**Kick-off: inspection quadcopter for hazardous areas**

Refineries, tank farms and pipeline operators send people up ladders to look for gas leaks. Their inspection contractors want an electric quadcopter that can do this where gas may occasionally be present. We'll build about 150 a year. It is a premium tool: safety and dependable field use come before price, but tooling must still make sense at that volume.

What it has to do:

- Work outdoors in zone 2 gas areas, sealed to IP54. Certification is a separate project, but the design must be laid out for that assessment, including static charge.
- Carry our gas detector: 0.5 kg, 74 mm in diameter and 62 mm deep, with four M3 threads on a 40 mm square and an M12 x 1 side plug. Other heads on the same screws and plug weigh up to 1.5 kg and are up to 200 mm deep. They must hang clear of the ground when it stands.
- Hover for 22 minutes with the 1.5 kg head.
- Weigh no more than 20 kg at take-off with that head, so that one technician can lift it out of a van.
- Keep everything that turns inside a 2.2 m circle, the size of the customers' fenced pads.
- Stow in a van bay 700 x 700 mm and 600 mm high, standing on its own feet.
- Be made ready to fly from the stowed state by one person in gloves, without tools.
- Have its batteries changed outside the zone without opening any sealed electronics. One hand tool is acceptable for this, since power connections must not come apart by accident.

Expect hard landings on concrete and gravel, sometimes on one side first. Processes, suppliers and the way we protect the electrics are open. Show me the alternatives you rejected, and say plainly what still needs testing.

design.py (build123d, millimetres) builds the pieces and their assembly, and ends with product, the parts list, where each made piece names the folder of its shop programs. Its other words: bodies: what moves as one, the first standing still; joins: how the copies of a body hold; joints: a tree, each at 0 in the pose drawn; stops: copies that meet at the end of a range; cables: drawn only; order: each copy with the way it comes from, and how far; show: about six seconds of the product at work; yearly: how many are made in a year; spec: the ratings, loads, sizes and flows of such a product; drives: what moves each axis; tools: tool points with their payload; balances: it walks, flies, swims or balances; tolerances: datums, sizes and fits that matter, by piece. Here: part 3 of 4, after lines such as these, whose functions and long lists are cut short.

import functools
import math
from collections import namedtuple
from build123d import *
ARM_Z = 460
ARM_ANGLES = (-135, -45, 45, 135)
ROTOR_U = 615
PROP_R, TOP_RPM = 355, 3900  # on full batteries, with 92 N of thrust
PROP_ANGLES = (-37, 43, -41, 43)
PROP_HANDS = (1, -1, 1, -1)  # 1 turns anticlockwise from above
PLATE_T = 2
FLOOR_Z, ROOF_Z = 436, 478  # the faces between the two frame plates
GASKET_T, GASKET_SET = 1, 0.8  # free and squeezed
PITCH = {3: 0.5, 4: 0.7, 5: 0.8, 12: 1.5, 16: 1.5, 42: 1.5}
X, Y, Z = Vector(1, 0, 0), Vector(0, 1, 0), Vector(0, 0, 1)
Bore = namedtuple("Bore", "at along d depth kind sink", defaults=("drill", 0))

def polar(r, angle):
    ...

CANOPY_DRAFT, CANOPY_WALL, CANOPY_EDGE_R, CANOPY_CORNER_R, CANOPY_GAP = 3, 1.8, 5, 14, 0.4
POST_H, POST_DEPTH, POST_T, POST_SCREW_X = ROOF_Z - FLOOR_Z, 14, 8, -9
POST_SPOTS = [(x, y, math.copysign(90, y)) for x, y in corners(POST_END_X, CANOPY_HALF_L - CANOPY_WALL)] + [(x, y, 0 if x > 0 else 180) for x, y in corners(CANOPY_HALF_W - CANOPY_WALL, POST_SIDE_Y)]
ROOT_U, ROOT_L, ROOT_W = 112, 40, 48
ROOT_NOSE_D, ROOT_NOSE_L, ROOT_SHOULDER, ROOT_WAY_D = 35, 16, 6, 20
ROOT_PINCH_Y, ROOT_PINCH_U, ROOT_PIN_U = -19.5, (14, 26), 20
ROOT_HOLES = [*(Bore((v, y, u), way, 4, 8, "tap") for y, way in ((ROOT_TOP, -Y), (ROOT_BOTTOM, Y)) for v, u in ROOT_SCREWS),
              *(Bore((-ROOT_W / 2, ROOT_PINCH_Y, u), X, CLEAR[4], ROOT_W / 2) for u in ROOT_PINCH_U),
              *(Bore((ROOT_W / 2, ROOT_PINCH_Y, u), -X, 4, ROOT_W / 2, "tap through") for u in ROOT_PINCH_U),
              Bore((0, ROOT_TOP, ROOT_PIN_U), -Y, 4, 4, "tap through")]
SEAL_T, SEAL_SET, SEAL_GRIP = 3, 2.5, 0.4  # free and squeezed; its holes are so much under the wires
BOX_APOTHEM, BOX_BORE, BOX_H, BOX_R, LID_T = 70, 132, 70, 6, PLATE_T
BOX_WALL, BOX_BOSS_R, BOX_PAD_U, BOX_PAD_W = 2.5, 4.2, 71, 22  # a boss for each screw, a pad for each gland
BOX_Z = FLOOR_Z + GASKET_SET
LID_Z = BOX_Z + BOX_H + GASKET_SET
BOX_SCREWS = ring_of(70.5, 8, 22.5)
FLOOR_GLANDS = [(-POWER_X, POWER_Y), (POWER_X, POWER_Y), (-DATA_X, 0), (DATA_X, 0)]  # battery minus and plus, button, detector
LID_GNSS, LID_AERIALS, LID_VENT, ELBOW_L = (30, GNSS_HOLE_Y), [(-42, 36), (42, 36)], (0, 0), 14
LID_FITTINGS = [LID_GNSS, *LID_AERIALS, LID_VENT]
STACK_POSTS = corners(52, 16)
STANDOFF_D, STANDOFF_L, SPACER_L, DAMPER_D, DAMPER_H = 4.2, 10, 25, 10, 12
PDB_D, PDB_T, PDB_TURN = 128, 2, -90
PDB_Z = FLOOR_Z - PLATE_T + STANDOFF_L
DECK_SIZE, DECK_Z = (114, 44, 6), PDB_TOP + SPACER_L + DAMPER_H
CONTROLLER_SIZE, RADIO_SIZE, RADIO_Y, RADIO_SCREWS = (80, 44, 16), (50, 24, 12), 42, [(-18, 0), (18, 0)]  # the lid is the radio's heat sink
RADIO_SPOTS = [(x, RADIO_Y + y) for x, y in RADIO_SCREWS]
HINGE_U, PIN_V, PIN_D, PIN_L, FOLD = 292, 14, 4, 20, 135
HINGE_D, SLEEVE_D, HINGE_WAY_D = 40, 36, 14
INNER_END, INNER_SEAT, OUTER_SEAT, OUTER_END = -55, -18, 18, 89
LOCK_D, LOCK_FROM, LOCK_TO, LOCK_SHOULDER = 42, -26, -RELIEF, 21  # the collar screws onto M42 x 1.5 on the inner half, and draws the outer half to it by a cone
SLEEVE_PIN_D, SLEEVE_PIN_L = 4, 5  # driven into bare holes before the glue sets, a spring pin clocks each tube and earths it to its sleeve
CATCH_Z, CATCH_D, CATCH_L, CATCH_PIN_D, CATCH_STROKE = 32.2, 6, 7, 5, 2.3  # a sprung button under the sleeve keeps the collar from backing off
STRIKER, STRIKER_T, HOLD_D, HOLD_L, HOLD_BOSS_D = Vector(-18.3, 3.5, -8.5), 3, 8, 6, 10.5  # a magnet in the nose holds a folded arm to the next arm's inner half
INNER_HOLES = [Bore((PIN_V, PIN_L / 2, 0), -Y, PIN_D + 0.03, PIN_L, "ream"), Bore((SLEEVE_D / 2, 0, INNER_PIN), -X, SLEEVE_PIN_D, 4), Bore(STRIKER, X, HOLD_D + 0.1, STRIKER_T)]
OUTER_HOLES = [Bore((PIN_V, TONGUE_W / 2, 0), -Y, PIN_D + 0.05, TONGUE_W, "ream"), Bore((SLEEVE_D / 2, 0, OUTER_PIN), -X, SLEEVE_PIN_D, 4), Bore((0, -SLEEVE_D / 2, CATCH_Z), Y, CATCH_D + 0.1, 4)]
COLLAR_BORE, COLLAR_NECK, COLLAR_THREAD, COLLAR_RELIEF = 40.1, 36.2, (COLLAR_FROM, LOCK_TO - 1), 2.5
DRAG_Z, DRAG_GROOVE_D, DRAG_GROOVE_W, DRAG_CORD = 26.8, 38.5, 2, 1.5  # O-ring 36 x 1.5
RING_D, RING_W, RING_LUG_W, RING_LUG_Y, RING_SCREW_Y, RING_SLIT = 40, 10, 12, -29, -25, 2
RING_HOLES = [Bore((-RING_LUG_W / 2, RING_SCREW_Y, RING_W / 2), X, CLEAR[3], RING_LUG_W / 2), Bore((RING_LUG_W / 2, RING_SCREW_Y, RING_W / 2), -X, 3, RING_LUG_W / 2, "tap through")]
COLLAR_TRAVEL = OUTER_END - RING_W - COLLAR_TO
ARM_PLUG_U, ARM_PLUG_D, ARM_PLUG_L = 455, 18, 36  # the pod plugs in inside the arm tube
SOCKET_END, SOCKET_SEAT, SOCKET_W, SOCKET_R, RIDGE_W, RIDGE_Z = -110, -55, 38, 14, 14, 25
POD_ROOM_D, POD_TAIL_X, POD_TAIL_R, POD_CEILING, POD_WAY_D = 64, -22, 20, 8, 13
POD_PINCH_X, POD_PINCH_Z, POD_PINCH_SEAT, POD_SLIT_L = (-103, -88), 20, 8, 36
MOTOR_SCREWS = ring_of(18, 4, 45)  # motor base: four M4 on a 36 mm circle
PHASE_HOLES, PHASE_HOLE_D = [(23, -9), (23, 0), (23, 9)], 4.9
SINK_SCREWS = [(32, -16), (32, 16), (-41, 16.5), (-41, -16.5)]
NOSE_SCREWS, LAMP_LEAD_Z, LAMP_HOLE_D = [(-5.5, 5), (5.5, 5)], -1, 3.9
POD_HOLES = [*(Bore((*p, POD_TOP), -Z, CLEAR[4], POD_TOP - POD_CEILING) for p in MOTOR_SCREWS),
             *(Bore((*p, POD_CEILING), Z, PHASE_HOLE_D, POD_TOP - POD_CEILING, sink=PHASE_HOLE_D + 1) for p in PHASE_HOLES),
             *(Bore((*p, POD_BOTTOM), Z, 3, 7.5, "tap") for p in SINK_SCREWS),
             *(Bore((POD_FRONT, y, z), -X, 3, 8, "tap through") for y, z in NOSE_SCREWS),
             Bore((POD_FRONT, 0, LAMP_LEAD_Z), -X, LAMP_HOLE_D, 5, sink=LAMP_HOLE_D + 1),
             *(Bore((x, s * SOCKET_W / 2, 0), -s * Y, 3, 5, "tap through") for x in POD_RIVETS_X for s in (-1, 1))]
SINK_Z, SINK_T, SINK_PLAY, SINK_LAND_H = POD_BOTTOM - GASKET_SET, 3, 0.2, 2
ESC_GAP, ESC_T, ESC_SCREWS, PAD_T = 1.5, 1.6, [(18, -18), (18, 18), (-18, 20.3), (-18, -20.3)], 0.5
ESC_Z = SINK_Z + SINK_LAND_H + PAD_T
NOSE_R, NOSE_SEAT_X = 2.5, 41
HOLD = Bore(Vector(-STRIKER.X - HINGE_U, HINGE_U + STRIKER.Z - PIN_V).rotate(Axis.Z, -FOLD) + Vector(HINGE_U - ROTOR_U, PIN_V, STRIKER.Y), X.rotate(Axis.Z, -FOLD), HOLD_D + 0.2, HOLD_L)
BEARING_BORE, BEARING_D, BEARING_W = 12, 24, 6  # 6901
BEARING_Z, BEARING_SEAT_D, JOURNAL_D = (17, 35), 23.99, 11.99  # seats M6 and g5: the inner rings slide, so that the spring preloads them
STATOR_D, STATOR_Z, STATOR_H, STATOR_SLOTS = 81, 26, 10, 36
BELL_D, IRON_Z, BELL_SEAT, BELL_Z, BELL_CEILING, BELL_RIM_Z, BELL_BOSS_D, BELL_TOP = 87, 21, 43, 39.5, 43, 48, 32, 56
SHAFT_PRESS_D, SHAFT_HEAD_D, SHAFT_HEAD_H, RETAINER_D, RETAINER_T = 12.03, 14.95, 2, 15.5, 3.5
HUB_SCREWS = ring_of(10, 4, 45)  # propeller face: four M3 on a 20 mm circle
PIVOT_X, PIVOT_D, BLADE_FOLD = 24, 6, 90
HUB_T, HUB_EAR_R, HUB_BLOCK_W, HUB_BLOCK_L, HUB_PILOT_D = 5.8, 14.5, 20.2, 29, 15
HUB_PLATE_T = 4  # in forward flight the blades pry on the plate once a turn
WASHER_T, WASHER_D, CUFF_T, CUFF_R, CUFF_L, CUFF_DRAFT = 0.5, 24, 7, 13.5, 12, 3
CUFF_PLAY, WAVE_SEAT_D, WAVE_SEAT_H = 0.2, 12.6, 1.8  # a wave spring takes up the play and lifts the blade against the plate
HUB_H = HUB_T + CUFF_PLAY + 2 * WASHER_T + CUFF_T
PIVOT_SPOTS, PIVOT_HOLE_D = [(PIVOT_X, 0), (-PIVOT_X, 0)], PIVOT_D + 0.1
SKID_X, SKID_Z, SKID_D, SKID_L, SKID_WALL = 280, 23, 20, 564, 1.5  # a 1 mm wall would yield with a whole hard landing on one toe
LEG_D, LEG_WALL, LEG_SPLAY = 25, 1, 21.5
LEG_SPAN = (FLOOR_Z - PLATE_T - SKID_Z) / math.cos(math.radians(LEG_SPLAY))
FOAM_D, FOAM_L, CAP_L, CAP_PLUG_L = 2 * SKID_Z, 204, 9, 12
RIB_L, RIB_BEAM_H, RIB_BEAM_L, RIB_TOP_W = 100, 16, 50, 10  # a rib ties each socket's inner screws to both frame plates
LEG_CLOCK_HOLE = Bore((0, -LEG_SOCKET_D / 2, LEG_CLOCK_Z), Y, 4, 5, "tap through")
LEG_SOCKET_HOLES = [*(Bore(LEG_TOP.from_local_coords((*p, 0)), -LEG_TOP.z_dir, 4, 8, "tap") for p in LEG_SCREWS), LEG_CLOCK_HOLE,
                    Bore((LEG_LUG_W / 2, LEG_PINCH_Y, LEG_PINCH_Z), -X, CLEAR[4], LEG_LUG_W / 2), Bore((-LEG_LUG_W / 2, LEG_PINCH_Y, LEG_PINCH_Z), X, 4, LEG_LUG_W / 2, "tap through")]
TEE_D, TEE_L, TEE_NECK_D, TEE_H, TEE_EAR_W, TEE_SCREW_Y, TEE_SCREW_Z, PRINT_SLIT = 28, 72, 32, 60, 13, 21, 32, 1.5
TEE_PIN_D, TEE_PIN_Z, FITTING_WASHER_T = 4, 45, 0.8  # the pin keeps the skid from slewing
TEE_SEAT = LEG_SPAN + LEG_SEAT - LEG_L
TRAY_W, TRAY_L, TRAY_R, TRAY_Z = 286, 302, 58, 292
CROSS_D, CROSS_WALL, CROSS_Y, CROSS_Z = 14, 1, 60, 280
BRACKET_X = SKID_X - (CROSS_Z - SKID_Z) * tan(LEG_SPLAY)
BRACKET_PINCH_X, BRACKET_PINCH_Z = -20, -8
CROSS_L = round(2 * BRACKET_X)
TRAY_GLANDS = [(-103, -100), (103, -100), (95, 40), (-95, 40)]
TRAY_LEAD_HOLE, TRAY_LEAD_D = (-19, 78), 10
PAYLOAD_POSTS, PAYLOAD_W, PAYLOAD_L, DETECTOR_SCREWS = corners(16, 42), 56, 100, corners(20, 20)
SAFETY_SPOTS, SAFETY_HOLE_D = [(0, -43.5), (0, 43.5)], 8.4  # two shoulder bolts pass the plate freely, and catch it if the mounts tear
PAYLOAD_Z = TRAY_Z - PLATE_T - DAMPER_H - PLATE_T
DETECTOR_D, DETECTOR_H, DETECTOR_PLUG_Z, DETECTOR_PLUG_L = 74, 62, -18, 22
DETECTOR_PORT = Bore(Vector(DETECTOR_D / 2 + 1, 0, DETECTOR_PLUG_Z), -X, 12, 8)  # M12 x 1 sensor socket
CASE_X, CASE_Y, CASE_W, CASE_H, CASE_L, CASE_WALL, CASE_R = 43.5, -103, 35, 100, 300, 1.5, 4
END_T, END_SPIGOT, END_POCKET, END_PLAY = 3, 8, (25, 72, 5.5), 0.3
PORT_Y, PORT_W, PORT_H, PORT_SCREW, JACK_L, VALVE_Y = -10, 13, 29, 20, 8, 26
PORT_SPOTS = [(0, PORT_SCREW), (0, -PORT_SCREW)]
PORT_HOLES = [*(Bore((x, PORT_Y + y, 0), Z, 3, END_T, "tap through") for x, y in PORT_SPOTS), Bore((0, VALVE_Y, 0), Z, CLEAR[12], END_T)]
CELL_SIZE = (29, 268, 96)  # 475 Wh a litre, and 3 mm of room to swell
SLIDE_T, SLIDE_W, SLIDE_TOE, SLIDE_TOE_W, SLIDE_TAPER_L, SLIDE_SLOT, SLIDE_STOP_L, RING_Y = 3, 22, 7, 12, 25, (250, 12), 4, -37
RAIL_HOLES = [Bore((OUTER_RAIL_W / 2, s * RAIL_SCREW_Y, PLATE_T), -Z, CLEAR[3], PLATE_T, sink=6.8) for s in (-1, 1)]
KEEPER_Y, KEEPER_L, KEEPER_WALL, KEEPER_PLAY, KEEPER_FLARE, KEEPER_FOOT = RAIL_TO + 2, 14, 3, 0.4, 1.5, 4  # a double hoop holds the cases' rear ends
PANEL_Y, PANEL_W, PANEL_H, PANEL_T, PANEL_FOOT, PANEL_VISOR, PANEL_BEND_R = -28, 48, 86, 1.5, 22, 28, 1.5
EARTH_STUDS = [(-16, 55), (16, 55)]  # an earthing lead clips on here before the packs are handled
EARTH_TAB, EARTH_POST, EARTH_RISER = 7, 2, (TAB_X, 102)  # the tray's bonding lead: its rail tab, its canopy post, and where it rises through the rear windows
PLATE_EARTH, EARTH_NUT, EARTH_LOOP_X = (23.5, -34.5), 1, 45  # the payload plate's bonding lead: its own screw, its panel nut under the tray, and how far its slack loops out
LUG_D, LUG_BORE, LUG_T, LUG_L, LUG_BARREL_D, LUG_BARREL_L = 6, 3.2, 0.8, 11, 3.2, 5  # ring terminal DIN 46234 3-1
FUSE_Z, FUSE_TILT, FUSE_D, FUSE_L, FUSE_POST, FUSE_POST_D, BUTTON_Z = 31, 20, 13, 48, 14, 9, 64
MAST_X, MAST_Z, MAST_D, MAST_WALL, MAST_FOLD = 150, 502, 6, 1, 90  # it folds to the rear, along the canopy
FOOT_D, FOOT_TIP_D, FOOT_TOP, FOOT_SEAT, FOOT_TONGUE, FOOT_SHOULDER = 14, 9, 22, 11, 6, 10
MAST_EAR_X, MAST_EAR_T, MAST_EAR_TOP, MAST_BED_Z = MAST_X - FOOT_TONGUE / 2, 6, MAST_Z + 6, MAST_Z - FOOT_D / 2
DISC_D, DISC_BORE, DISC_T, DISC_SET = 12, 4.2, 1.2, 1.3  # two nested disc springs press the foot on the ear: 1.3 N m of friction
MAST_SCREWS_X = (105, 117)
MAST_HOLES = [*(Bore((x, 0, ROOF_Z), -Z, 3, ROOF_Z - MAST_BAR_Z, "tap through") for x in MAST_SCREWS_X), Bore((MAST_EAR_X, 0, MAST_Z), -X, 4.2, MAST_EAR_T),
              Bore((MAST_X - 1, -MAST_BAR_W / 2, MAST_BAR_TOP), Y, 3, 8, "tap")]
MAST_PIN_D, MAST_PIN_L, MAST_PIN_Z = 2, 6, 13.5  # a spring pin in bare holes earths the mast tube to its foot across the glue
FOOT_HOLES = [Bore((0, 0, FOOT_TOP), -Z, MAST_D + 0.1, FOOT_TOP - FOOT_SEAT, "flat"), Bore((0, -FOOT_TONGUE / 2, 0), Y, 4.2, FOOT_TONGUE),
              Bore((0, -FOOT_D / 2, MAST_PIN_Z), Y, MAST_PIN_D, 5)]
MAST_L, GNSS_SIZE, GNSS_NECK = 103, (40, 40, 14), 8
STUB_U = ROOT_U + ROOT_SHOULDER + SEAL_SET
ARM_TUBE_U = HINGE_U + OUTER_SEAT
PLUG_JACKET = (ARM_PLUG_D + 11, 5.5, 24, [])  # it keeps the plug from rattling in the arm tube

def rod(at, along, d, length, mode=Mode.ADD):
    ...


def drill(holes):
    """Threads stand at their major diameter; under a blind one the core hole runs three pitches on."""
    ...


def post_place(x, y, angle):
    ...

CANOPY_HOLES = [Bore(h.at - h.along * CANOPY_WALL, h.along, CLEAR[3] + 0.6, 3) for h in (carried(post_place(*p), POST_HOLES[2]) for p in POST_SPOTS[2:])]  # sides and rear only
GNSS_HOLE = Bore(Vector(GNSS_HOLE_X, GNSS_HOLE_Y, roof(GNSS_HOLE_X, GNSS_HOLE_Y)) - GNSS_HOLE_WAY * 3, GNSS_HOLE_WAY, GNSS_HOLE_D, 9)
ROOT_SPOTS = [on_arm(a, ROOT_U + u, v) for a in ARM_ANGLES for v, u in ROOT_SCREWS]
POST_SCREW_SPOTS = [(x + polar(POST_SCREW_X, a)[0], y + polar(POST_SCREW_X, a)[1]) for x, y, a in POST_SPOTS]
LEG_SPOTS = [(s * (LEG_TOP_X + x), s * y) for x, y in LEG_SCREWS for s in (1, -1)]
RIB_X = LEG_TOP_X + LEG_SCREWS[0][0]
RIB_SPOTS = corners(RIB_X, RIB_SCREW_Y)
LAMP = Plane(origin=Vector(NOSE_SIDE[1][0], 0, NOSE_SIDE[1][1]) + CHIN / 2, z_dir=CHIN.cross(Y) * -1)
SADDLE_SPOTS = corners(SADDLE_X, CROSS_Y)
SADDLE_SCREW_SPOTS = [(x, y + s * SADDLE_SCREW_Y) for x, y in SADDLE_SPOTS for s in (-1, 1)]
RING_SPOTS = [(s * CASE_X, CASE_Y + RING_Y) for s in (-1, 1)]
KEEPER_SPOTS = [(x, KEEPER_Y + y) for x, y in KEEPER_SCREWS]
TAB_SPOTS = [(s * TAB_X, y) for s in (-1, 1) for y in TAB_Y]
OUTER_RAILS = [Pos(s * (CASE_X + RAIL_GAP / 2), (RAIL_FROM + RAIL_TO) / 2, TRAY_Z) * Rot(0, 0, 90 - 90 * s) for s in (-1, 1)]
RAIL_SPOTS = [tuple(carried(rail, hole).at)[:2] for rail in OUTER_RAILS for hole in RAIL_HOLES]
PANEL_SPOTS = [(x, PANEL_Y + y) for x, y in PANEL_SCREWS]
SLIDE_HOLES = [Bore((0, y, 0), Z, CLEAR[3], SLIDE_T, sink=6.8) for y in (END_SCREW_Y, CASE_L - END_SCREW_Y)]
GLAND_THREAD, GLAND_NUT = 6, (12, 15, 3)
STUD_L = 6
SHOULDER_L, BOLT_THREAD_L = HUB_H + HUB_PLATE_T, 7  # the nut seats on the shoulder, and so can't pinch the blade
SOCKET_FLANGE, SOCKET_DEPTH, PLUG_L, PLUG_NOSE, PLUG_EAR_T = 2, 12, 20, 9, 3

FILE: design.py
def make_ring_terminal():
    with BuildPart() as terminal:
        with BuildSketch():
            Circle(LUG_D / 2)
            Rectangle(LUG_L, LUG_BARREL_D, align=(Align.MIN, Align.CENTER))
            Circle(LUG_BORE / 2, mode=Mode.SUBTRACT)
        extrude(amount=LUG_T)
        with BuildSketch(Plane.YZ.offset(LUG_L)):
            RectangleRounded(LUG_BARREL_D, LUG_BARREL_D, 1.2, align=(Align.CENTER, Align.MIN))
        extrude(amount=-LUG_BARREL_L)
    return terminal.part


def make_gas_detector():
    with BuildPart() as detector:
        rod((0, 0, 0), -Z, DETECTOR_D, DETECTOR_H)
        fillet(detector.edges().sort_by(Axis.Z)[0], 4)
        rod((0, 0, -DETECTOR_H), Z, 40, 1.5, Mode.SUBTRACT)  # sintered inlet
        rod((0, 0, DETECTOR_PLUG_Z), X, 16, DETECTOR_D / 2 + 1)
        drill([*(Bore((*p, 0), -Z, 3, 8) for p in DETECTOR_SCREWS), DETECTOR_PORT])
    return detector.part


# ================= Where the copies stand =================
def facing(at, way):
    return Plane(origin=at, z_dir=way).location


def heads(spots, z, up=1):
    """Screws whose heads bear at the height z, from above or from below."""
    return [Pos(*p, z) * Rot(0 if up > 0 else 180, 0, 0) for p in spots]


def on_terminal(places, which):
    """One of these screws or nuts bears on a ring terminal."""
    return [place * Pos(0, 0, LUG_T) if k == which else place for k, place in enumerate(places)]


def into(hole, proud=0):
    return facing(Vector(hole.at) - Vector(hole.along) * proud, -Vector(hole.along))


def each(frames, *places):
    return [frame * place for frame in frames for place in places]


def along_arm(u):
    return Plane(origin=(u, 0, 0), x_dir=Y, z_dir=X).location


HERE = Location()
ARMS = [Pos(0, 0, ARM_Z) * Rot(0, 0, a) for a in ARM_ANGLES]
ROOTS, HINGES, PODS = each(ARMS, along_arm(ROOT_U)), each(ARMS, along_arm(HINGE_U)), each(ARMS, Pos(ROTOR_U, 0, 0))
ROTORS = [Pos(*polar(ROTOR_U, a), ARM_Z) * Rot(0, 0, turned) for a, turned in zip(ARM_ANGLES, PROP_ANGLES)]
HUBS = each(ROTORS, Pos(0, 0, BELL_TOP))
PIVOTS = each(HUBS, *(Rot(0, 0, a) * Pos(PIVOT_X, 0, HUB_H - WASHER_T - CUFF_T / 2) for a in (0, 180)))
SINKS = each(PODS, Pos(0, 0, SINK_Z))
INNER_RINGS, OUTER_RINGS = each(HINGES, Pos(0, 0, INNER_END)), each(HINGES, Pos(0, 0, OUTER_END - RING_W))
SIDES = [HERE, Rot(0, 0, 180)]
TEES = each(SIDES, Pos(SKID_X, 0, SKID_Z) * Rot(0, -LEG_SPLAY, 0))
LEG_SOCKETS = each(TEES, Pos(0, 0, LEG_SPAN))
BRACKETS = each(SIDES, Pos(BRACKET_X, 0, CROSS_Z) * Rot(0, -LEG_SPLAY, 0))
SKID_ENDS = each(TEES, facing((0, SKID_L / 2, 0), Y), facing((0, -SKID_L / 2, 0), -Y))
SLIDES = [Pos(s * CASE_X, CASE_Y, TRAY_Z) for s in (-1, 1)]
FRONT_CAPS = each(SLIDES, Pos(0, 0, SLIDE_T + CASE_H / 2) * Rot(-90, 0, 0))
REAR_CAPS = each(SLIDES, Pos(0, CASE_L, SLIDE_T + CASE_H / 2) * Rot(90, 0, 0))
PORTS = each(REAR_CAPS, Pos(0, PORT_Y, 0) * Rot(0, 180, 0))
CATCHES = each(HINGES, into(OUTER_HOLES[-1], -0.3))
PANEL = Pos(0, PANEL_Y, TRAY_Z)
MAST = Pos(MAST_X, 0, MAST_Z) * Rot(0, 0, 90)
MAST_PIVOT = facing((MAST_EAR_X + FOOT_TONGUE, 0, MAST_Z), X)
LID_TOP, TRAY_UNDER = LID_Z + LID_T, TRAY_Z - PLATE_T
FITTING_Z, SQUEEZED = LID_TOP + GASKET_SET, Pos(0, 0, (GASKET_SET - GASKET_T) / 2)
EARS = each(TEES, *(facing((0, s * TEE_SCREW_Y, TEE_SCREW_Z), X) for s in (-1, 1))) + each(BRACKETS, facing((BRACKET_PINCH_X, 0, BRACKET_PINCH_Z), -Y))
TERMINALS = [Plane(origin=(*spot, z), x_dir=Vector(EARTH_RISER) - Vector(spot), z_dir=Z).location for spot, z in ((TAB_SPOTS[EARTH_TAB], TRAY_Z + PLATE_T), (POST_SCREW_SPOTS[EARTH_POST], ROOF_Z + PLATE_T))]
PLATE_TERMINALS = [Plane(origin=(*spot, z), x_dir=X, z_dir=up).location for spot, z, up in ((PANEL_SPOTS[EARTH_NUT], TRAY_UNDER, -Z), (PLATE_EARTH, PAYLOAD_Z + PLATE_T, Z))]

PLACES = {
    "Lower plate": [Pos(0, 0, FLOOR_Z - PLATE_T)],
    "Upper plate": [Pos(0, 0, ROOF_Z)],
    "Canopy": [HERE],
    "Canopy post": [post_place(*p) for p in POST_SPOTS],
    "Canopy washer": [into(h, (GASKET_SET - GASKET_T) / 2) for h in CANOPY_HOLES],
    "Canopy grommet": [into(GNSS_HOLE, -3 - CANOPY_WALL - 0.3)],
    "Canopy screw": [into(h, GASKET_SET) for h in CANOPY_HOLES],
    "Post screw": heads(POST_SCREW_SPOTS, FLOOR_Z - PLATE_T, -1) + on_terminal(heads(POST_SCREW_SPOTS, ROOF_Z + PLATE_T), EARTH_POST),
    "Root block": ROOTS,
    "Root screw": heads(ROOT_SPOTS, FLOOR_Z - PLATE_T, -1) + heads(ROOT_SPOTS, ROOF_Z + PLATE_T),
    "Root pinch screw": each(ROOTS, *(facing((-ROOT_W / 2, ROOT_PINCH_Y, u), -X) for u in ROOT_PINCH_U)),
    "Clocking screw": each(ROOTS, into(ROOT_HOLES[-1], -0.2)) + each(LEG_SOCKETS, into(LEG_CLOCK_HOLE, -0.2)),
    "Socket seal": each(ROOTS, Pos(0, 0, ROOT_SHOULDER - (SEAL_T - SEAL_SET) / 2)) + each(PODS, along_arm(SOCKET_SEAT - (SEAL_T + SEAL_SET) / 2)),
    "Box wall": [Pos(0, 0, BOX_Z)],
    "Box gasket": [Pos(0, 0, z - (GASKET_T + GASKET_SET) / 2) for z in (BOX_Z, LID_Z)],
    "Box lid": [Pos(0, 0, LID_Z)],
    "Box screw": heads(BOX_SCREWS, FLOOR_Z - PLATE_T, -1) + heads(BOX_SCREWS, LID_TOP),
    "Arm gland": each(ARMS, along_arm(BOX_PAD_U + GASKET_SET)),
    "Arm gland washer": each(ARMS, along_arm(BOX_PAD_U) * SQUEEZED),
    "Gland washer": each(heads(FLOOR_GLANDS, FLOOR_Z - PLATE_T, -1) + heads(LID_FITTINGS, LID_TOP), SQUEEZED),
    "Lead gland": heads(FLOOR_GLANDS, FLOOR_Z - PLATE_T - GASKET_SET, -1) + heads(TRAY_GLANDS, TRAY_Z),
    "Gland nut": heads(FLOOR_GLANDS, FLOOR_Z) + heads(TRAY_GLANDS[:2], TRAY_UNDER, -1) + heads(LID_FITTINGS, LID_Z, -1) + each(REAR_CAPS, Pos(0, VALVE_Y, END_T)),
    "Breather": [Pos(*LID_VENT, FITTING_Z)],
    "GNSS plug": [Pos(*LID_GNSS, FITTING_Z)],
    "Aerial plug": [Pos(*p, FITTING_Z) * Rot(0, 0, 90) for p in LID_AERIALS],
    "Radio aerial": heads(TRAY_GLANDS[2:], TRAY_UNDER, -1),

    "Board standoff": heads(STACK_POSTS, FLOOR_Z - PLATE_T),
    "Distribution board": [Pos(0, 0, PDB_Z) * Rot(0, 0, PDB_TURN)],
    "Box potting": [HERE],
    "Deck spacer": heads(STACK_POSTS, PDB_Z + PDB_T),
    "Rubber mount": heads(STACK_POSTS, DECK_Z - DAMPER_H) + heads(PAYLOAD_POSTS, PAYLOAD_Z + PLATE_T),
    "Mount screw": heads(STACK_POSTS, DECK_Z + PLATE_T) + heads(PAYLOAD_POSTS, TRAY_Z),
    "Avionics deck": [Pos(0, 0, DECK_Z)],
    "Flight controller": [Pos(0, 0, DECK_Z + PLATE_T)],
    "Radio": heads([(0, RADIO_Y)], LID_Z, -1),
    "Radio washer": each(heads(RADIO_SPOTS, LID_TOP), SQUEEZED),
    "Radio screw": heads(RADIO_SPOTS, FITTING_Z),
    "Arm stub": each(ARMS, along_arm(STUB_U)),
    "Inner hinge": HINGES,
    "Outer hinge": HINGES,
    "Hinge pin": each(HINGES, facing((PIN_V, -PIN_L / 2, 0), Y)),
    "Sleeve pin": [hinge * into(hole, -0.2 - SLEEVE_PIN_L) for hole in (INNER_HOLES[1], OUTER_HOLES[1]) for hinge in HINGES],
    "Lock collar": HINGES,
    "Collar O-ring": each(HINGES, Pos(0, 0, DRAG_Z)),
    "Catch body": CATCHES,
    "Catch button": CATCHES,
    "Wire liner": each(HINGES, Rot(180, 0, 0)) + HINGES,
    "Striker": each(HINGES, facing(STRIKER, X)),
    "Fold magnet": each(PODS, facing(HOLD.at, HOLD.along)),
    "Arm plug": each(ARMS, along_arm(ARM_PLUG_U)),
    "Plug jacket": each(ARMS, along_arm(ARM_PLUG_U + (ARM_PLUG_L - PLUG_JACKET[2]) / 2)),
    "Clamp ring": INNER_RINGS + OUTER_RINGS,
    "Clamp screw": each(INNER_RINGS + OUTER_RINGS, into(RING_HOLES[0])),
    "Arm tube": each(ARMS, along_arm(ARM_TUBE_U)),
    "Pod": PODS,
    "Pod pinch screw": each(PODS, *(facing((x, -POD_PINCH_SEAT, POD_PINCH_Z), -Y) for x in POD_PINCH_X)),
    "Pod locating screw": each(PODS, *(into(h) for h in POD_HOLES[-4:])),
    "Pod gasket": each(SINKS, SQUEEZED),
    "Heat sink": SINKS,
    "Heat sink screw": each(SINKS, *heads(SINK_SCREWS, -SINK_T, -1)),
    "Thermal pad": each(PODS, Pos(0, 0, ESC_Z - PAD_T)),
    "Motor controller": each(PODS, Pos(0, 0, ESC_Z)),
    "Controller screw": each(PODS, *heads(ESC_SCREWS, ESC_Z + ESC_T)),
    "Pod potting": PODS,
    "Pod nose": PODS,
    "Nose screw": each(PODS, *(facing((NOSE_SEAT_X, y, z), X) for y, z in NOSE_SCREWS)),
    "Navigation lamp": each(PODS, LAMP.location),
    "Motor base": PODS,
    "Motor screw": each(PODS, *heads(MOTOR_SCREWS, POD_CEILING, -1)),
    "Phase bush": each(PODS, *heads(PHASE_HOLES, POD_CEILING - 1)),
    "Lamp bush": each(PODS, facing((POD_ROOM_D / 2 + 0.5, 0, LAMP_LEAD_Z), X)),
    "Stator": PODS,
    "Bearing outer ring": each(PODS, *(Pos(0, 0, z) for z in BEARING_Z)),
    "Bearing inner ring": each(PODS, *(Pos(0, 0, z) for z in BEARING_Z)),
    "Bearing spacer": each(PODS, Pos(0, 0, BEARING_Z[0] + BEARING_W)),
    "Preload spring": each(ROTORS, Pos(0, 0, BEARING_Z[1] + BEARING_W)),
    "Rotor bell": ROTORS,
    "Magnet ring": ROTORS,
    "Motor shaft": ROTORS,
    "Shaft retainer": each(ROTORS, Pos(0, 0, BEARING_Z[0] - RETAINER_T)),
    "Retainer screw": each(ROTORS, *heads([(0, 0)], BEARING_Z[0] - RETAINER_T, -1)),
    "Propeller hub": HUBS,
    "Hub plate": each(HUBS, Pos(0, 0, HUB_H)),
    "Hub screw": each(HUBS, *heads(HUB_SCREWS, HUB_H + HUB_PLATE_T)),
    "Blade CCW": [p for k, p in enumerate(PIVOTS) if PROP_HANDS[k // 2] > 0],
    "Blade CW": [p for k, p in enumerate(PIVOTS) if PROP_HANDS[k // 2] < 0],
    "Blade washer": each(PIVOTS, Pos(0, 0, -CUFF_T / 2 - WASHER_T), Pos(0, 0, CUFF_T / 2)),
    "Blade bolt": each(PIVOTS, Pos(0, 0, CUFF_T / 2 + WASHER_T + HUB_PLATE_T)),
    "Blade spring": each(HUBS, *heads(PIVOT_SPOTS, HUB_T - WAVE_SEAT_H)),
    "Blade nut": each(HUBS, *heads(PIVOT_SPOTS, 0, -1)),
    "Leg socket": LEG_SOCKETS,
    "Leg rib": each(SIDES, Pos(0, 0, FLOOR_Z) * along_arm(RIB_X - POST_T / 2)),
    "Rib bolt": heads(LEG_SPOTS[:4], FLOOR_Z + RIB_BEAM_H),
    "Rib screw": heads(RIB_SPOTS, FLOOR_Z - PLATE_T, -1) + heads(RIB_SPOTS, ROOF_Z + PLATE_T),
    "Leg socket screw": heads(LEG_SPOTS[4:], FLOOR_Z),
    "Leg pinch screw": each(LEG_SOCKETS, into(LEG_SOCKET_HOLES[-2])),
    "Leg tube": each(TEES, Pos(0, 0, TEE_SEAT)),
    "Tee pin": each(TEES, facing((-TEE_NECK_D / 2, 0, TEE_PIN_Z), X)),
    "Tee fitting": TEES,
    "Fitting washer": each(EARS, *heads([(0, 0)], TEE_EAR_W / 2), *heads([(0, 0)], -TEE_EAR_W / 2, -1)),
    "Fitting screw": each(EARS, *heads([(0, 0)], TEE_EAR_W / 2 + FITTING_WASHER_T)),
    "Fitting nut": each(EARS, *heads([(0, 0)], -TEE_EAR_W / 2 - FITTING_WASHER_T, -1)),
    "Skid tube": each(TEES, facing((0, -SKID_L / 2, 0), Y)),
    "Skid sleeve": each(SKID_ENDS, Pos(0, 0, -FOAM_L)),
    "Skid cap": SKID_ENDS,
    "Tray bracket": BRACKETS,
    "Cross tube": [facing((-CROSS_L / 2, s * CROSS_Y, CROSS_Z), X) for s in (-1, 1)],
    "Tray saddle": [Plane(origin=(x - POST_T / 2, y, CROSS_Z), x_dir=Y, z_dir=X).location for x, y in SADDLE_SPOTS],
    "Saddle screw": heads(SADDLE_SCREW_SPOTS[::2], TRAY_Z),
    "Saddle pinch screw": heads(SADDLE_SCREW_SPOTS[1::2], TRAY_Z),
    "Tray": [Pos(0, 0, TRAY_UNDER)],
    "Tray grommet": [Pos(*TRAY_LEAD_HOLE, TRAY_UNDER)],
    "Clinch nut": heads(RING_SPOTS, TRAY_UNDER, -1),
    "Ring bolt": heads(RING_SPOTS, TRAY_Z + SLIDE_T),
    "Payload plate": [Pos(0, 0, PAYLOAD_Z)],
    "Small nut": heads(PAYLOAD_POSTS + [PLATE_EARTH], PAYLOAD_Z, -1) + on_terminal(heads(PANEL_SPOTS + KEEPER_SPOTS + RAIL_SPOTS, TRAY_UNDER, -1), EARTH_NUT) + on_terminal(heads(TAB_SPOTS, TRAY_Z + PLATE_T), EARTH_TAB),
    "Safety bolt": heads(SAFETY_SPOTS, TRAY_UNDER - SHOULDER_L, -1),
    "Safety nut": heads(SAFETY_SPOTS, TRAY_Z),
    "Gas detector": [Pos(0, 0, PAYLOAD_Z)],
    "Detector screw": heads(DETECTOR_SCREWS, PAYLOAD_Z + PLATE_T),
    "Bonding screw": heads([PLATE_EARTH], PAYLOAD_Z + PLATE_T + LUG_T),
    "Detector plug": [Pos(0, 0, PAYLOAD_Z) * into(DETECTOR_PORT)],
    "Inner rail": [Pos(0, 0, TRAY_Z + PLATE_T) * Rot(0, 180, 0), Pos(0, 0, TRAY_Z)],
    "Tab screw": heads(TAB_SPOTS, TRAY_UNDER, -1),
    "Outer rail": OUTER_RAILS,
    "Rail screw": each(OUTER_RAILS, *(into(h) for h in RAIL_HOLES)),
    "Battery slide": SLIDES,
    "Battery case": each(FRONT_CAPS, Pos(0, 0, END_T)),
    "Battery cap": FRONT_CAPS,
    "Socket cap": REAR_CAPS,
    "Battery": each(SLIDES, Pos(0, END_T + END_SPIGOT + CELL_SIZE[1] / 2, SLIDE_T + CASE_WALL)),
    "Case screw": each(SLIDES, *heads([h.at[:2] for h in SLIDE_HOLES], SLIDE_T + CASE_H)),
    "Slide screw": each(SLIDES, *(into(h) for h in SLIDE_HOLES)),
    "Battery socket": PORTS,
    "Jack post": each(PORTS, *heads(PORT_SPOTS, SOCKET_FLANGE)),
    "Plug screw": each(PORTS, *heads(PORT_SPOTS, SOCKET_FLANGE + JACK_L + PLUG_EAR_T)),
    "Relief valve": each(REAR_CAPS, into(PORT_HOLES[-1])),
    "Battery plug": each(PORTS, Pos(0, 0, SOCKET_FLANGE)),
    "Battery keeper": [Pos(0, KEEPER_Y, TRAY_Z)],
    "Keeper screw": heads(KEEPER_SPOTS, TRAY_Z + KEEPER_FOOT),
    "Fuse panel": [PANEL],
    "Panel screw": heads(PANEL_SPOTS, TRAY_Z + PANEL_T),
    "Fuse holder": [PANEL * Pos(0, 0, FUSE_Z) * Rot(90, 0, 0) * Rot(0, 0, -FUSE_TILT)],
    "Holder screw": [PANEL * facing((0, PANEL_T, FUSE_Z), Y)],
    "Power button": [PANEL * facing((0, 0, BUTTON_Z), -Y)],
    "Button nut": [PANEL * facing((0, PANEL_T, BUTTON_Z), Y)],
    "Earth stud": [PANEL * facing((x, 0, z), -Y) for x, z in EARTH_STUDS],
    "Lock nut": [*(PANEL * facing((x, PANEL_T, z), Y) for x, z in EARTH_STUDS), facing((MAST_EAR_X - MAST_EAR_T, 0, MAST_Z), -X)],
    "Ring terminal": TERMINALS + PLATE_TERMINALS,
    "Mast bracket": [HERE],
    "Bracket screw": heads([(x, 0) for x in MAST_SCREWS_X], ROOF_Z + PLATE_T),
    "Shield screw": [into(MAST_HOLES[-1])],
    "Mast foot": [MAST],
    "Mast washer": [MAST_PIVOT],
    "Mast screw": [MAST_PIVOT * Pos(0, 0, DISC_SET)],
    "Mast tube": [MAST * Pos(0, 0, FOOT_SEAT)],
    "Mast pin": [MAST * into(FOOT_HOLES[-1], -0.2 - MAST_PIN_L)],
    "GNSS head": [MAST * Pos(0, 0, FOOT_SEAT + MAST_L)],
}


def placed(name, shape):
    return [place * shape for place in PLACES[name]]


# ================= Bill of materials =================
ANODISED, GREY_ANODISED, NYLON, STEEL = "#171718 anodised aluminium", "#333131 anodised aluminium", "#19191a plastic", "stainless steel"
AL, STRONG_AL, SHEET = "aluminium 6061-T6", "aluminium 7075-T6", "aluminium 5052-H32"


def thread(male, d, z0, z1, at=(0, 0), pitch=None):
    return {"male": male, "d": d, "pitch": pitch or PITCH[d], "from": [*at, z0], "to": [*at, z1]}


def made(name, material=AL, finish=ANODISED, **more):
    return {name: {"folder": name.lower().replace(" ", "_"), "material": material, "finish": finish, **more}}


def bought(name, what, finish=None, **more):
    return {name: {"bought": what, **({"finish": finish} if finish else {}), **more}}


BLACK_STEEL, BRIGHT = "black zinc flake", "nickel"
SCREWS = {  # norm, thread, length, finish
    "Canopy screw": ("ISO7380", 3, 8, STEEL), "Post screw": ("ISO7380", 3, 8, STEEL), "Root screw": ("ISO7380", 4, 8, STEEL), "Root pinch screw": ("ISO4762", 4, 35, BLACK_STEEL),
    "Clocking screw": ("ISO4026", 4, 5, STEEL), "Box screw": ("ISO4762", 3, 10, STEEL), "Mount screw": ("ISO7380", 3, 8, STEEL), "Clamp screw": ("ISO4762", 3, 12, BLACK_STEEL),
    "Pod pinch screw": ("ISO4762", 3, 16, BLACK_STEEL), "Pod locating screw": ("ISO7380", 3, 5, STEEL), "Heat sink screw": ("ISO4762", 3, 10, BLACK_STEEL), "Controller screw": ("ISO7380", 3, 8, STEEL),
    "Nose screw": ("ISO4762", 3, 10, BLACK_STEEL), "Motor screw": ("ISO7380", 4, 12, BLACK_STEEL), "Retainer screw": ("ISO10642", 4, 10, STEEL), "Hub screw": ("ISO4762", 3, 25, BLACK_STEEL),
    "Leg socket screw": ("ISO7380", 4, 8, STEEL), "Leg pinch screw": ("ISO4762", 4, 16, BLACK_STEEL), "Fitting screw": ("ISO4762", 4, 20, BLACK_STEEL), "Saddle screw": ("ISO4762", 3, 10, STEEL), "Saddle pinch screw": ("ISO4762", 3, 20, STEEL),
    "Detector screw": ("ISO7380", 3, 8, STEEL), "Bonding screw": ("ISO7380", 3, 8, STEEL), "Case screw": ("ISO7380", 3, 8, STEEL), "Slide screw": ("ISO10642", 3, 10, STEEL), "Plug screw": ("ISO4762", 3, 8, STEEL),
    "Keeper screw": ("ISO7380", 3, 12, STEEL), "Panel screw": ("ISO4762", 3, 10, STEEL), "Holder screw": ("ISO7380", 3, 6, STEEL), "Bracket screw": ("ISO7380", 3, 8, STEEL), "Mast screw": ("ISO4762", 4, 20, BLACK_STEEL),
    "Rib bolt": ("ISO4762", 4, 25, STEEL), "Rib screw": ("ISO7380", 4, 8, STEEL), "Tab screw": ("ISO7380", 3, 10, STEEL), "Rail screw": ("ISO10642", 3, 10, STEEL), "Radio screw": ("ISO7380", 3, 8, STEEL),
    "Earth stud": ("ISO4762", 4, 10, STEEL), "Shield screw": ("ISO7380", 3, 6, STEEL),
}
LOCKS = {**dict.fromkeys(("Canopy screw", "Plug screw"), " with nylon patch"),  # liquid thread lock would crack the plastics
         **dict.fromkeys(("Fitting screw", "Panel screw", "Keeper screw", "Tab screw", "Rail screw", "Earth stud", "Mast screw", "Bonding screw"), "")}  # these have locking nuts
CATCH = f"stainless spring plunger {CATCH_D} x {CATCH_L} with flat pin, stroke {CATCH_STROKE}, 6 N"
GEL = "re-enterable silicone potting gel"  # it flows round the boards' parts and leads
SHOULDER_BOLT = {"what": f"low-head shoulder screw {PIVOT_D} x {SHOULDER_L:g}, M5", "finish": STEEL, "material": STEEL, "grams": 6.5, "threads": [thread(True, 5, -SHOULDER_L, -SHOULDER_L - BOLT_THREAD_L)]}
SEALING_WASHER = {"what": "EPDM sealing washer 3.2 x 7 x 1", "finish": "grey rubber", "material": "rubber EPDM", "grams": 0.1}
MOTOR = "frameless outer-rotor brushless motor, stator 81 x 10, 36 slots 42 poles, 95 rpm/V, 44.4 V 1400 W, potted, sensorless"
STUD_THREADS = lambda length: [thread(True, 3, 0, -STUD_L), thread(False, 3, length, length - 7)]
BULKHEAD = [thread(True, 12, 0, -GLAND_THREAD)]
PIECES = {
    **made("Lower plate"), **made("Upper plate"), **made("Canopy post"), **made("Root block"), **made("Leg rib"),
    **made("Canopy", "ASA", "#b9b6b3 plastic"),  # a static-dissipative grade
    **made("Socket seal", "rubber NBR", "black rubber"), **made("Box gasket", "rubber NBR", "black rubber"), **made("Pod gasket", "rubber NBR", "black rubber"),
    **made("Box wall", "aluminium 6063-T6", "aluminium"), **made("Box lid", AL, "aluminium"), **made("Avionics deck", AL, "aluminium"),
    **made("Distribution board", "FR4", "green plastic"), **made("Motor controller", "FR4", "green plastic"),
    **made("Arm stub"), **made("Arm tube"), **made("Outer hinge", STRONG_AL), **made("Clamp ring"), **made("Wire liner", "PA12", NYLON), **made("Plug jacket", "foam", "#1d1c1c foam"),
    **made("Inner hinge", STRONG_AL, threads=[thread(True, LOCK_D, LOCK_TO, LOCK_FROM)]), **made("Lock collar", threads=[thread(False, LOCK_D, *COLLAR_THREAD)]),
    **made("Pod"), **made("Heat sink"), **made("Thermal pad", "silicone", "grey rubber"), **made("Pod nose", "PA12", NYLON),
    **made("Phase bush", "silicone", "grey rubber"), **made("Lamp bush", "silicone", "grey rubber"),
    **made("Motor base"), **made("Rotor bell"), **made("Bearing spacer", AL, "aluminium"), **made("Shaft retainer", "stainless steel 303", STEEL), **made("Motor shaft", "stainless steel 303", STEEL),
    **made("Propeller hub"), **made("Hub plate"), **made("Blade washer", "PTFE", "black plastic"),
    **made("Blade CCW", "PA6-GF30", "#262424 plastic"), **made("Blade CW", "PA6-GF30", "#262424 plastic"),
    **made("Leg socket"), **made("Leg tube"), **made("Skid tube"), **made("Tee fitting", "PA12", NYLON), **made("Tray bracket", "PA12", NYLON),
    **made("Skid sleeve", "foam", "#1d1c1c foam"), **made("Skid cap", "rubber EPDM", "black rubber"),
    **made("Cross tube"), **made("Tray saddle"), **made("Tray", AL, GREY_ANODISED), **made("Payload plate"), **made("Fuse panel", SHEET),
    **made("Battery slide", AL, GREY_ANODISED), **made("Battery case", "aluminium 6063-T6", GREY_ANODISED), **made("Battery cap"), **made("Socket cap"),
    **made("Battery keeper", "PA12", NYLON), **made("Inner rail", AL, GREY_ANODISED), **made("Outer rail", AL, GREY_ANODISED),
    **made("Mast bracket"), **made("Mast foot"), **made("Mast tube"),
    **{name: {"bought": f"{norm} M{d}x{length}" + LOCKS.get(name, " with thread lock"), "finish": finish} for name, (norm, d, length, finish) in SCREWS.items()},
    **bought("Tee pin", f"spring pin ISO 8752 {TEE_PIN_D} x {TEE_NECK_D}", BLACK_STEEL, material="spring steel", grams=2), **bought("Fitting washer", "ISO7089 M4", BLACK_STEEL),
    **bought("Sleeve pin", f"stainless spring pin ISO 8752 {SLEEVE_PIN_D} x {SLEEVE_PIN_L}", STEEL, material="stainless spring steel 301", grams=0.3),
    **bought("Mast pin", f"stainless spring pin ISO 8752 {MAST_PIN_D} x {MAST_PIN_L}", STEEL, material="stainless spring steel 301", grams=0.1),
    **bought("Ring terminal", "tinned crimp ring terminal DIN 46234 3-1", BRIGHT, material="copper", grams=0.5),
    **bought("Fitting nut", "ISO10511 M4", BLACK_STEEL), **bought("Small nut", "ISO10511 M3"), **bought("Clinch nut", "CLINCH M5"), **bought("Board standoff", f"STANDOFF M3x{STANDOFF_L}"),
    **bought("Hinge pin", f"hardened stainless dowel ISO 8734 {PIN_D} m6 x {PIN_L}", STEEL, material="stainless steel 420", grams=2), **bought("Collar O-ring", f"ORING {SLEEVE_D}x{DRAG_CORD}"),
    **bought("Mast washer", f"two nested disc springs {DISC_D} x {DISC_BORE} x {DISC_T / 2}, 1.6 free, 810 N at {DISC_SET}", BLACK_STEEL, material="spring steel", grams=1), **bought("Lock nut", "ISO10511 M4", STEEL),
    **bought("Catch body", CATCH, STEEL, material=STEEL, grams=0.7), **bought("Catch button", CATCH, STEEL, material=STEEL, grams=0.5),
    **bought("Fold magnet", f"MAGNET {HOLD_D}x{HOLD_L}", "black paint"), **bought("Striker", f"nickel-plated steel counter-disc {HOLD_D} x {STRIKER_T}", BRIGHT, material="steel", grams=1.2),
    **bought("Arm plug", "keyed latching in-line plug and socket, sealed, 2 poles 60 A and 2 signal poles", "black plastic", material="plastic", grams=16),
    **bought("Box potting", GEL, "grey rubber", material="silicone", grams=145), **bought("Pod potting", GEL, "grey rubber", material="silicone", grams=53),
    **bought("Bearing outer ring", "BEARING 6901"), **bought("Bearing inner ring", "BEARING 6901"),
    **bought("Preload spring", "crest-to-crest wave spring 12.3 x 15.6, 3 free, 40 N at 2", STEEL, material="stainless spring steel 301", grams=0.5),
    **bought("Stator", MOTOR, "copper", material="copper", grams=165), **bought("Magnet ring", MOTOR, "#151515 paint", material="steel", grams=80),
    **bought("Blade bolt", **SHOULDER_BOLT), **bought("Safety bolt", **SHOULDER_BOLT), **bought("Safety nut", "ISO4032 M5 with thread lock", BLACK_STEEL),
    **bought("Blade spring", "crest-to-crest wave spring 9 x 12, 4.3 free, 60 N at 2", STEEL, material="stainless spring steel 301", grams=0.4), **bought("Blade nut", "ISO7040 M5", BLACK_STEEL),
    **bought("Arm gland", "Ex e cable gland M16 x 1.5 with three-hole insert", BRIGHT, material="nickel-plated brass", grams=22, threads=[thread(True, 16, 0, -GLAND_THREAD)]),
    **bought("Lead gland", "Ex e cable gland M12 x 1.5, 3 to 6.5 mm", BRIGHT, material="nickel-plated brass", grams=12, threads=BULKHEAD),
    **bought("Arm gland washer", "EPDM sealing washer 16 x 20 x 1", "black rubber", material="rubber EPDM", grams=0.2), **bought("Gland washer", "EPDM sealing washer 12 x 16 x 1", "black rubber", material="rubber EPDM", grams=0.1),
    **bought("Gland nut", "gland lock nut M12 x 1.5", BRIGHT, material="nickel-plated brass", grams=2.5, threads=[thread(False, 12, 0, GLAND_NUT[2])]),
    **bought("Breather", "sintered breather vent M12 x 1.5", STEEL, material=STEEL, grams=10, threads=BULKHEAD),
    **bought("GNSS plug", "sealed keyed bulkhead socket M12 x 1.5 with elbow plug, 4 poles", "black plastic", material="plastic", grams=12, threads=BULKHEAD),
    **bought("Aerial plug", "sealed coaxial bulkhead socket M12 x 1.5 with elbow plug", "black plastic", material="plastic", grams=12, threads=BULKHEAD),
    **bought("Radio aerial", "2.4 GHz sleeve dipole antenna with lead, foot M12 x 1.5", "black plastic", material="plastic", grams=15, threads=[thread(False, 12, 0, GLAND_THREAD)]),
    **bought("Jack post", f"hexagon spacer M3 x {JACK_L}, male-female, with thread lock", STEEL, material=STEEL, grams=1.5, threads=STUD_THREADS(JACK_L)),
    **bought("Relief valve", "battery pressure-relief vent M12 x 1.5 with O-ring and sintered flame arrester", STEEL, material=STEEL, grams=10, threads=BULKHEAD),
    **bought("Detector plug", "keyed screw-locked sensor plug M12 x 1, 4 poles", "black plastic", material="plastic", grams=10, threads=[thread(True, 12, 0, -GLAND_THREAD, pitch=1)]),
    **bought("Deck spacer", f"hexagon spacer M3 x {SPACER_L}, male-female, with thread lock", STEEL, material=STEEL, grams=4, threads=STUD_THREADS(SPACER_L)),
    **bought("Rubber mount", f"vibration mount {DAMPER_D} x {DAMPER_H}, M3 male-female, with thread lock", "black rubber", material="steel and rubber", grams=3, threads=STUD_THREADS(DAMPER_H)),
    **bought("Flight controller", "flight controller with gyroscopes, accelerometers, barometer and two supply inputs, 5 V 2.5 W", "#d8a818 plastic", material="plastic", grams=95),
    **bought("Radio", "command and video radio 2.4 GHz, 12 V 5 W", "grey plastic", material="aluminium", grams=45, threads=[thread(False, 3, 0, 6, p) for p in RADIO_SCREWS]),
    **bought("GNSS head", "GNSS receiver with compass and plug-in lead, 5 V 0.5 W", "#1a1a1a plastic", material="plastic", grams=35),
    **bought("Navigation lamp", "potted LED navigation lamp 12 V 0.5 W", "white plastic", material="plastic", grams=3),
    **bought("Gas detector", "Ex d multi-gas detector head 12 V 2 W", "#0c0c0c paint", material="aluminium", grams=520,
             threads=[*(thread(False, 3, 0, -8, p) for p in DETECTOR_SCREWS), {"male": False, "d": 12, "pitch": 1, "from": DETECTOR_PORT.at, "to": DETECTOR_PORT.at - X * DETECTOR_PORT.depth}]),
    **bought("Battery", "lithium battery pack 6S 22.2 V 16 Ah 355 Wh, with protection board and thermistor", "blue plastic", material="plastic", grams=1480),
    **bought("Battery socket", "keyed panel socket, 2 poles 150 A", "black plastic", material="plastic", grams=20),
    **bought("Battery plug", "keyed screw-locked anti-spark plug with outlet to either side, 2 poles 150 A", "black plastic", material="plastic", grams=22),
    **bought("Fuse holder", "sealed fuse holder with fuse 150 A 58 V", "#8e8c88 paint", material="plastic", grams=40, threads=[thread(False, 3, 0, 6)]),
    **bought("Power button", "sealed latching push switch 7 mm, 60 V 0.1 A", "dark grey plastic", material="plastic", grams=4, threads=[thread(True, 7, 0, -8, pitch=0.75)]),
    **bought("Button nut", "panel nut M7 x 0.75", BRIGHT, material="nickel-plated brass", grams=1, threads=[thread(False, 7, 0, 2, pitch=0.75)]),
    **bought("Ring bolt", "ring bolt M5 x 9 with nylon patch", STEEL, material=STEEL, grams=10, threads=[thread(True, 5, 0, -9)]),
    **bought("Canopy washer", **SEALING_WASHER), **bought("Radio washer", **SEALING_WASHER),
    **bought("Canopy grommet", "split cable grommet for a 6 mm hole", "grey rubber", material="rubber EPDM", grams=0.2),
    **bought("Tray grommet", "cable grommet for a 10 mm hole", "black rubber", material="rubber EPDM", grams=0.5),
}


def copies(name, which=None):
    """Names of a piece's copies; which counts from 0."""
    return [f"{name}-{k + 1}" for k in (range(len(PLACES[name])) if which is None else which)]


def one(name, k=0):
    return f"{name}-{k + 1}"


def share(name, k, sets=4):
    """Which copies of a piece belong to arm k, or to side k of two."""
    count = len(PLACES[name]) // sets
    return range(k * count, (k + 1) * count)


def of(k, *names, sets=4):
    return [c for name in names for c in copies(name, share(name, k, sets))]


def blade_of(k, j):
    return "Blade CCW" if PROP_HANDS[k] > 0 else "Blade CW", k // 2 * 2 + j


def point(place, *at):
    return (place * Pos(*at)).position


def way(place, direction=Z):
    return point(place, *direction) - place.position


# ================= What moves =================
BODIES, JOINTS, STOPS, DRIVES, JOINS = {"frame": []}, [], [], [], []
UNSCREWED = COLLAR_TRAVEL / PITCH[LOCK_D] * 360  # the collar leaves its thread after five turns and slides the rest of the way
unlocked = lambda n: {f"catch {n}": CATCH_STROKE, f"lock {n}": UNSCREWED}
FOLDED = []  # for each arm, the joint values that lay its blades back along it
for k, arm_angle in enumerate(ARM_ANGLES):
    n = k + 1
    BODIES[f"arm {n}"] = of(k, "Outer hinge", "Arm tube", "Pod", "Pod pinch screw", "Pod locating screw", "Pod gasket", "Heat sink", "Heat sink screw", "Thermal pad", "Motor controller", "Controller screw",
                            "Pod nose", "Nose screw", "Navigation lamp", "Motor base", "Motor screw", "Phase bush", "Lamp bush", "Stator", "Bearing outer ring", "Bearing spacer",
                            "Catch body", "Arm plug", "Plug jacket", "Pod potting", "Fold magnet") + [one("Wire liner", 4 + k), one("Clamp ring", 4 + k), one("Clamp screw", 4 + k), one("Sleeve pin", 4 + k), one("Socket seal", 4 + k)]
    BODIES[f"collar {n}"] = of(k, "Lock collar", "Collar O-ring")
    BODIES[f"catch {n}"] = of(k, "Catch button")
    BODIES[f"rotor {n}"] = of(k, "Rotor bell", "Magnet ring", "Motor shaft", "Bearing inner ring", "Preload spring", "Shaft retainer", "Retainer screw", "Propeller hub", "Hub plate", "Hub screw", "Blade washer", "Blade bolt", "Blade spring", "Blade nut")
    across = (arm_angle - PROP_ANGLES[k]) % 180 - 90
    first = 1 if (arm_angle - PROP_ANGLES[k]) % 360 > 180 else -1
    FOLDED.append({f"rotor {n}": across, f"blade {n}a": first * BLADE_FOLD, f"blade {n}b": -first * BLADE_FOLD})
    JOINTS += [  # an arm folds right home once the next arm's collar is drawn back too
        {"name": f"fold {n}", "type": "hinge", "on": "frame", "moves": f"arm {n}", "at": point(HINGES[k], PIN_V, 0, 0), "axis": Z, "range": [0, FOLD], "after": {**unlocked(n), **unlocked(n % 4 + 1), **FOLDED[k]},
         "holds_by": [one("Fold magnet", k), one("Striker", n % 4)]},
        {"name": f"catch {n}", "type": "slide", "on": f"arm {n}", "moves": f"catch {n}", "at": CATCHES[k].position, "axis": way(CATCHES[k], -Z), "range": [0, CATCH_STROKE], "holds_by": of(k, "Catch body", "Catch button")},
        {"name": f"lock {n}", "type": "screw", "on": f"arm {n}", "moves": f"collar {n}", "at": HINGES[k].position, "axis": way(HINGES[k]), "pitch": PITCH[LOCK_D], "range": [0, UNSCREWED], "comes_out": True, "after": {f"catch {n}": CATCH_STROKE}},
        {"name": f"rotor {n}", "type": "hinge", "on": f"arm {n}", "moves": f"rotor {n}", "at": point(ROTORS[k], 0, 0, STATOR_Z), "axis": Z},
    ]
    STOPS += [{"joint": f"fold {n}", "at": 0, "between": of(k, "Outer hinge", "Inner hinge")}, {"joint": f"fold {n}", "at": FOLD, "between": [one("Fold magnet", k), one("Striker", n % 4)]}]
    DRIVES.append({"joint": f"rotor {n}", "by": of(k, "Stator", "Magnet ring"), "rated": 1.5, "peak": 3.2, "speed": TOP_RPM * 6})
    for j, letter in enumerate("ab"):
        BODIES[f"blade {n}{letter}"] = [one(*blade_of(k, j))]
        JOINTS.append({"name": f"blade {n}{letter}", "type": "hinge", "on": f"rotor {n}", "moves": f"blade {n}{letter}", "at": PIVOTS[2 * k + j].position, "axis": Z, "range": [-BLADE_FOLD, BLADE_FOLD],
                       "holds_by": [one("Blade washer", 4 * k + 2 * j + 1), one(*blade_of(k, j))]})
    JOINS += [[*of(k, a, b), how] for a, b, how in (
        ("Arm stub", "Root block", "clamp"), ("Arm stub", "Inner hinge", "glue"), ("Arm tube", "Outer hinge", "glue"), ("Arm tube", "Pod", "clamp"), ("Hinge pin", "Inner hinge", "glue"),
        ("Catch body", "Outer hinge", "glue"), ("Striker", "Inner hinge", "glue"), ("Fold magnet", "Pod nose", "glue"), ("Arm plug", "Plug jacket", "glue"), ("Plug jacket", "Arm tube", "press"), ("Pod potting", "Pod", "glue"),
        ("Stator", "Motor base", "glue"), ("Magnet ring", "Rotor bell", "glue"), ("Motor shaft", "Rotor bell", "press"), ("Navigation lamp", "Pod nose", "glue"), ("Lamp bush", "Pod", "press"))]
    JOINS += [[bush, one("Pod", k), "press"] for bush in of(k, "Phase bush")]
    JOINS += [[one("Clamp ring", k), one("Inner hinge", k), "clamp"], [one("Clamp ring", 4 + k), one("Outer hinge", k), "clamp"]]
    JOINS += [[one("Sleeve pin", j), held, "press"] for j, pair in ((k, ("Inner hinge", "Arm stub")), (4 + k, ("Outer hinge", "Arm tube"))) for held in of(k, *pair)]
    JOINS += [[one("Wire liner", k), one("Inner hinge", k), "glue"], [one("Wire liner", 4 + k), one("Outer hinge", k), "glue"]]
    JOINS += [[ring, one("Motor base", k), "press"] for ring in of(k, "Bearing outer ring")]
BODIES["mast"] = ["Mast foot-1", "Mast tube-1", "Mast pin-1", "GNSS head-1"]
JOINTS.append({"name": "mast", "type": "hinge", "on": "frame", "moves": "mast", "at": MAST.position, "axis": -X, "range": [0, MAST_FOLD], "holds_by": ["Mast washer-1", "Mast foot-1"]})
STOPS += [{"joint": "mast", "at": at, "between": ["Mast foot-1", "Mast bracket-1"]} for at in (0, MAST_FOLD)]
for k in range(2):
    JOINS += [[*of(k, a, b, sets=2), how] for a, b, how in (
        ("Leg tube", "Leg socket", "clamp"), ("Leg tube", "Tee fitting", "clamp"), ("Skid tube", "Tee fitting", "clamp"), ("Leg tube", "Tray bracket", "clamp"),
        ("Tee pin", "Leg tube", "press"), ("Battery", "Battery case", "glue"), ("Battery cap", "Battery case", "glue"), ("Socket cap", "Battery case", "glue"))]
    JOINS += [[sleeve, one("Skid tube", k), "glue"] for sleeve in of(k, "Skid sleeve", sets=2)] + [[cap, one("Skid tube", k), "press"] for cap in of(k, "Skid cap", sets=2)]
    JOINS += [[*pair, "glue"] for pair in zip(of(k, "Skid cap", sets=2), of(k, "Skid sleeve", sets=2))]
    JOINS += [[cross, one("Tray bracket", k), "glue"] for cross in copies("Cross tube")] + [[saddle, one("Cross tube", k), "clamp"] for saddle in of(k, "Tray saddle", sets=2)]
JOINS += [[c, "Lower plate-1", "press"] for c in copies("Board standoff")] + [[c, "Tray-1", "press"] for c in copies("Clinch nut")]

JOINS += [["Box potting-1", "Box wall-1", "glue"], ["Flight controller-1", "Avionics deck-1", "glue"]]  # the controller lies on adhesive foam pads
JOINS += [["Mast tube-1", "Mast foot-1", "glue"], ["GNSS head-1", "Mast tube-1", "glue"]]
JOINS += [["Mast pin-1", held, "press"] for held in ("Mast foot-1", "Mast tube-1")]


# ================= Order of assembly =================
def put(name, which=None, back=Z, travel=40):
    """Steps for copies of a piece; back is the way they come from, in the piece's own axes."""
    steps = {}
    for k in range(len(PLACES[name])) if which is None else which:
        steps.setdefault(tuple(round(v, 5) + 0 for v in way(PLACES[name][k], back)), []).append(one(name, k))
    return [{"put": names, "from": list(direction), "travel": travel} for direction, names in steps.items()]


def poured(copy):
    return [{"put": [copy], "in_place": "poured"}]


def group(name, steps, direction, travel):
    return [{"group": name, "steps": steps}, {"put": ["@" + name], "from": direction, "travel": travel}]


def arm_steps(k):
    """A pod is wired, tried and potted through its cable way on the bench. Rotors and propellers are balanced to G6.3 before they are fitted."""
    mine = lambda name, back=Z, travel=40: put(name, share(name, k), back, travel)
    out, n = way(HINGES[k]), k + 1
    bearing = lambda j: [{"put": [one("Bearing outer ring", 2 * k + j), one("Bearing inner ring", 2 * k + j)], "from": -Z, "travel": 35}]
    inner = group(f"inner half {n}", mine("Inner hinge") + put("Wire liner", [k], travel=60) + mine("Striker", -Z, 10), out, 45)
    stub = group(f"stub {n}", mine("Root block") + put("Socket seal", [k], travel=60) + mine("Arm stub", travel=60) + put("Clocking screw", [k]) + mine("Root pinch screw")
                 + put("Clamp ring", [k]) + inner + put("Sleeve pin", [k]) + put("Clamp screw", [k]), Z, 80)
    rotor = group(f"rotor {n}", mine("Rotor bell") + mine("Magnet ring", -Z) + mine("Motor shaft", travel=45) + mine("Preload spring", -Z), Z, 45)
    motor = group(f"motor {n}", mine("Motor base") + bearing(1) + mine("Bearing spacer", -Z) + bearing(0) + mine("Stator") + rotor + mine("Shaft retainer", -Z) + mine("Retainer screw"), Z, 30)
    cover = group(f"cover {n}", mine("Heat sink") + mine("Thermal pad") + mine("Motor controller") + mine("Controller screw") + mine("Pod gasket"), -Z, 30)
    pod = group(f"pod {n}", mine("Pod") + motor + mine("Motor screw") + mine("Phase bush", -Z) + mine("Lamp bush") + mine("Pod nose", X) + mine("Nose screw") + mine("Navigation lamp")
                + mine("Fold magnet", -Z, 10) + cover + mine("Heat sink screw") + poured(one("Pod potting", k)) + put("Socket seal", [4 + k], -Z, 65), out, 60)
    collar = group(f"collar {n}", mine("Lock collar") + [{"put": of(k, "Collar O-ring"), "from": out, "travel": 10}], out, 120)
    plug = group(f"plug {n}", mine("Arm plug") + mine("Plug jacket"), out, 120)
    outer = (mine("Outer hinge") + put("Hinge pin", [k]) + put("Wire liner", [4 + k], travel=100) + collar + mine("Arm tube", travel=80) + put("Sleeve pin", [4 + k]) + [{"put": of(k, "Catch body", "Catch button"), "from": -Z, "travel": 20}]
             + put("Clamp ring", [4 + k], travel=200) + put("Clamp screw", [4 + k]) + plug + pod + mine("Pod locating screw") + mine("Pod pinch screw"))
    washers = lambda j: put("Blade washer", [4 * k + j, 4 * k + 2 + j])
    blades = [step for j in (0, 1) for step in put(blade_of(k, j)[0], [blade_of(k, j)[1]])]
    propeller = group(f"propeller {n}", mine("Propeller hub") + mine("Blade spring") + washers(0) + blades + washers(1) + mine("Hub plate") + mine("Blade bolt") + mine("Blade nut"), Z, 30) + mine("Hub screw")
    return stub, outer, propeller


def side_steps(k):
    mine = lambda name, back=Z, travel=40: put(name, share(name, k, 2), back, travel)
    pinch = lambda n: put("Fitting washer", [2 * n, 2 * n + 1], travel=10) + put("Fitting screw", [n], travel=25) + put("Fitting nut", [n], travel=15)
    leg = group(f"leg {k + 1}", mine("Tee fitting") + mine("Skid tube", travel=330) + mine("Leg tube", travel=60) + mine("Tee pin") + pinch(2 * k) + pinch(2 * k + 1)
                + mine("Skid sleeve", travel=210) + mine("Skid cap"), way(TEES[k], -Z), 200) + put("Clocking screw", [4 + k], travel=15) + mine("Leg pinch screw") + pinch(4 + k)
    rear = group(f"rear cap {k + 1}", mine("Socket cap") + mine("Battery socket") + mine("Jack post") + mine("Relief valve") + put("Gland nut", [10 + k]), Y, 30)
    pack = group(f"pack {k + 1}", mine("Battery case") + mine("Battery cap", -Z) + mine("Battery", Y, CASE_L) + rear + mine("Case screw") + mine("Battery slide", -Z) + mine("Slide screw"), -Y, CASE_L + 80)
    return leg, pack + mine("Ring bolt", travel=12) + mine("Battery plug") + mine("Plug screw")


ARM_STEPS, SIDE_STEPS = [arm_steps(k) for k in range(4)], [side_steps(k) for k in range(2)]
FIRST_4, LAST_4, FIRST_8, LAST_8 = range(4), range(4, 8), range(8), range(8, 16)
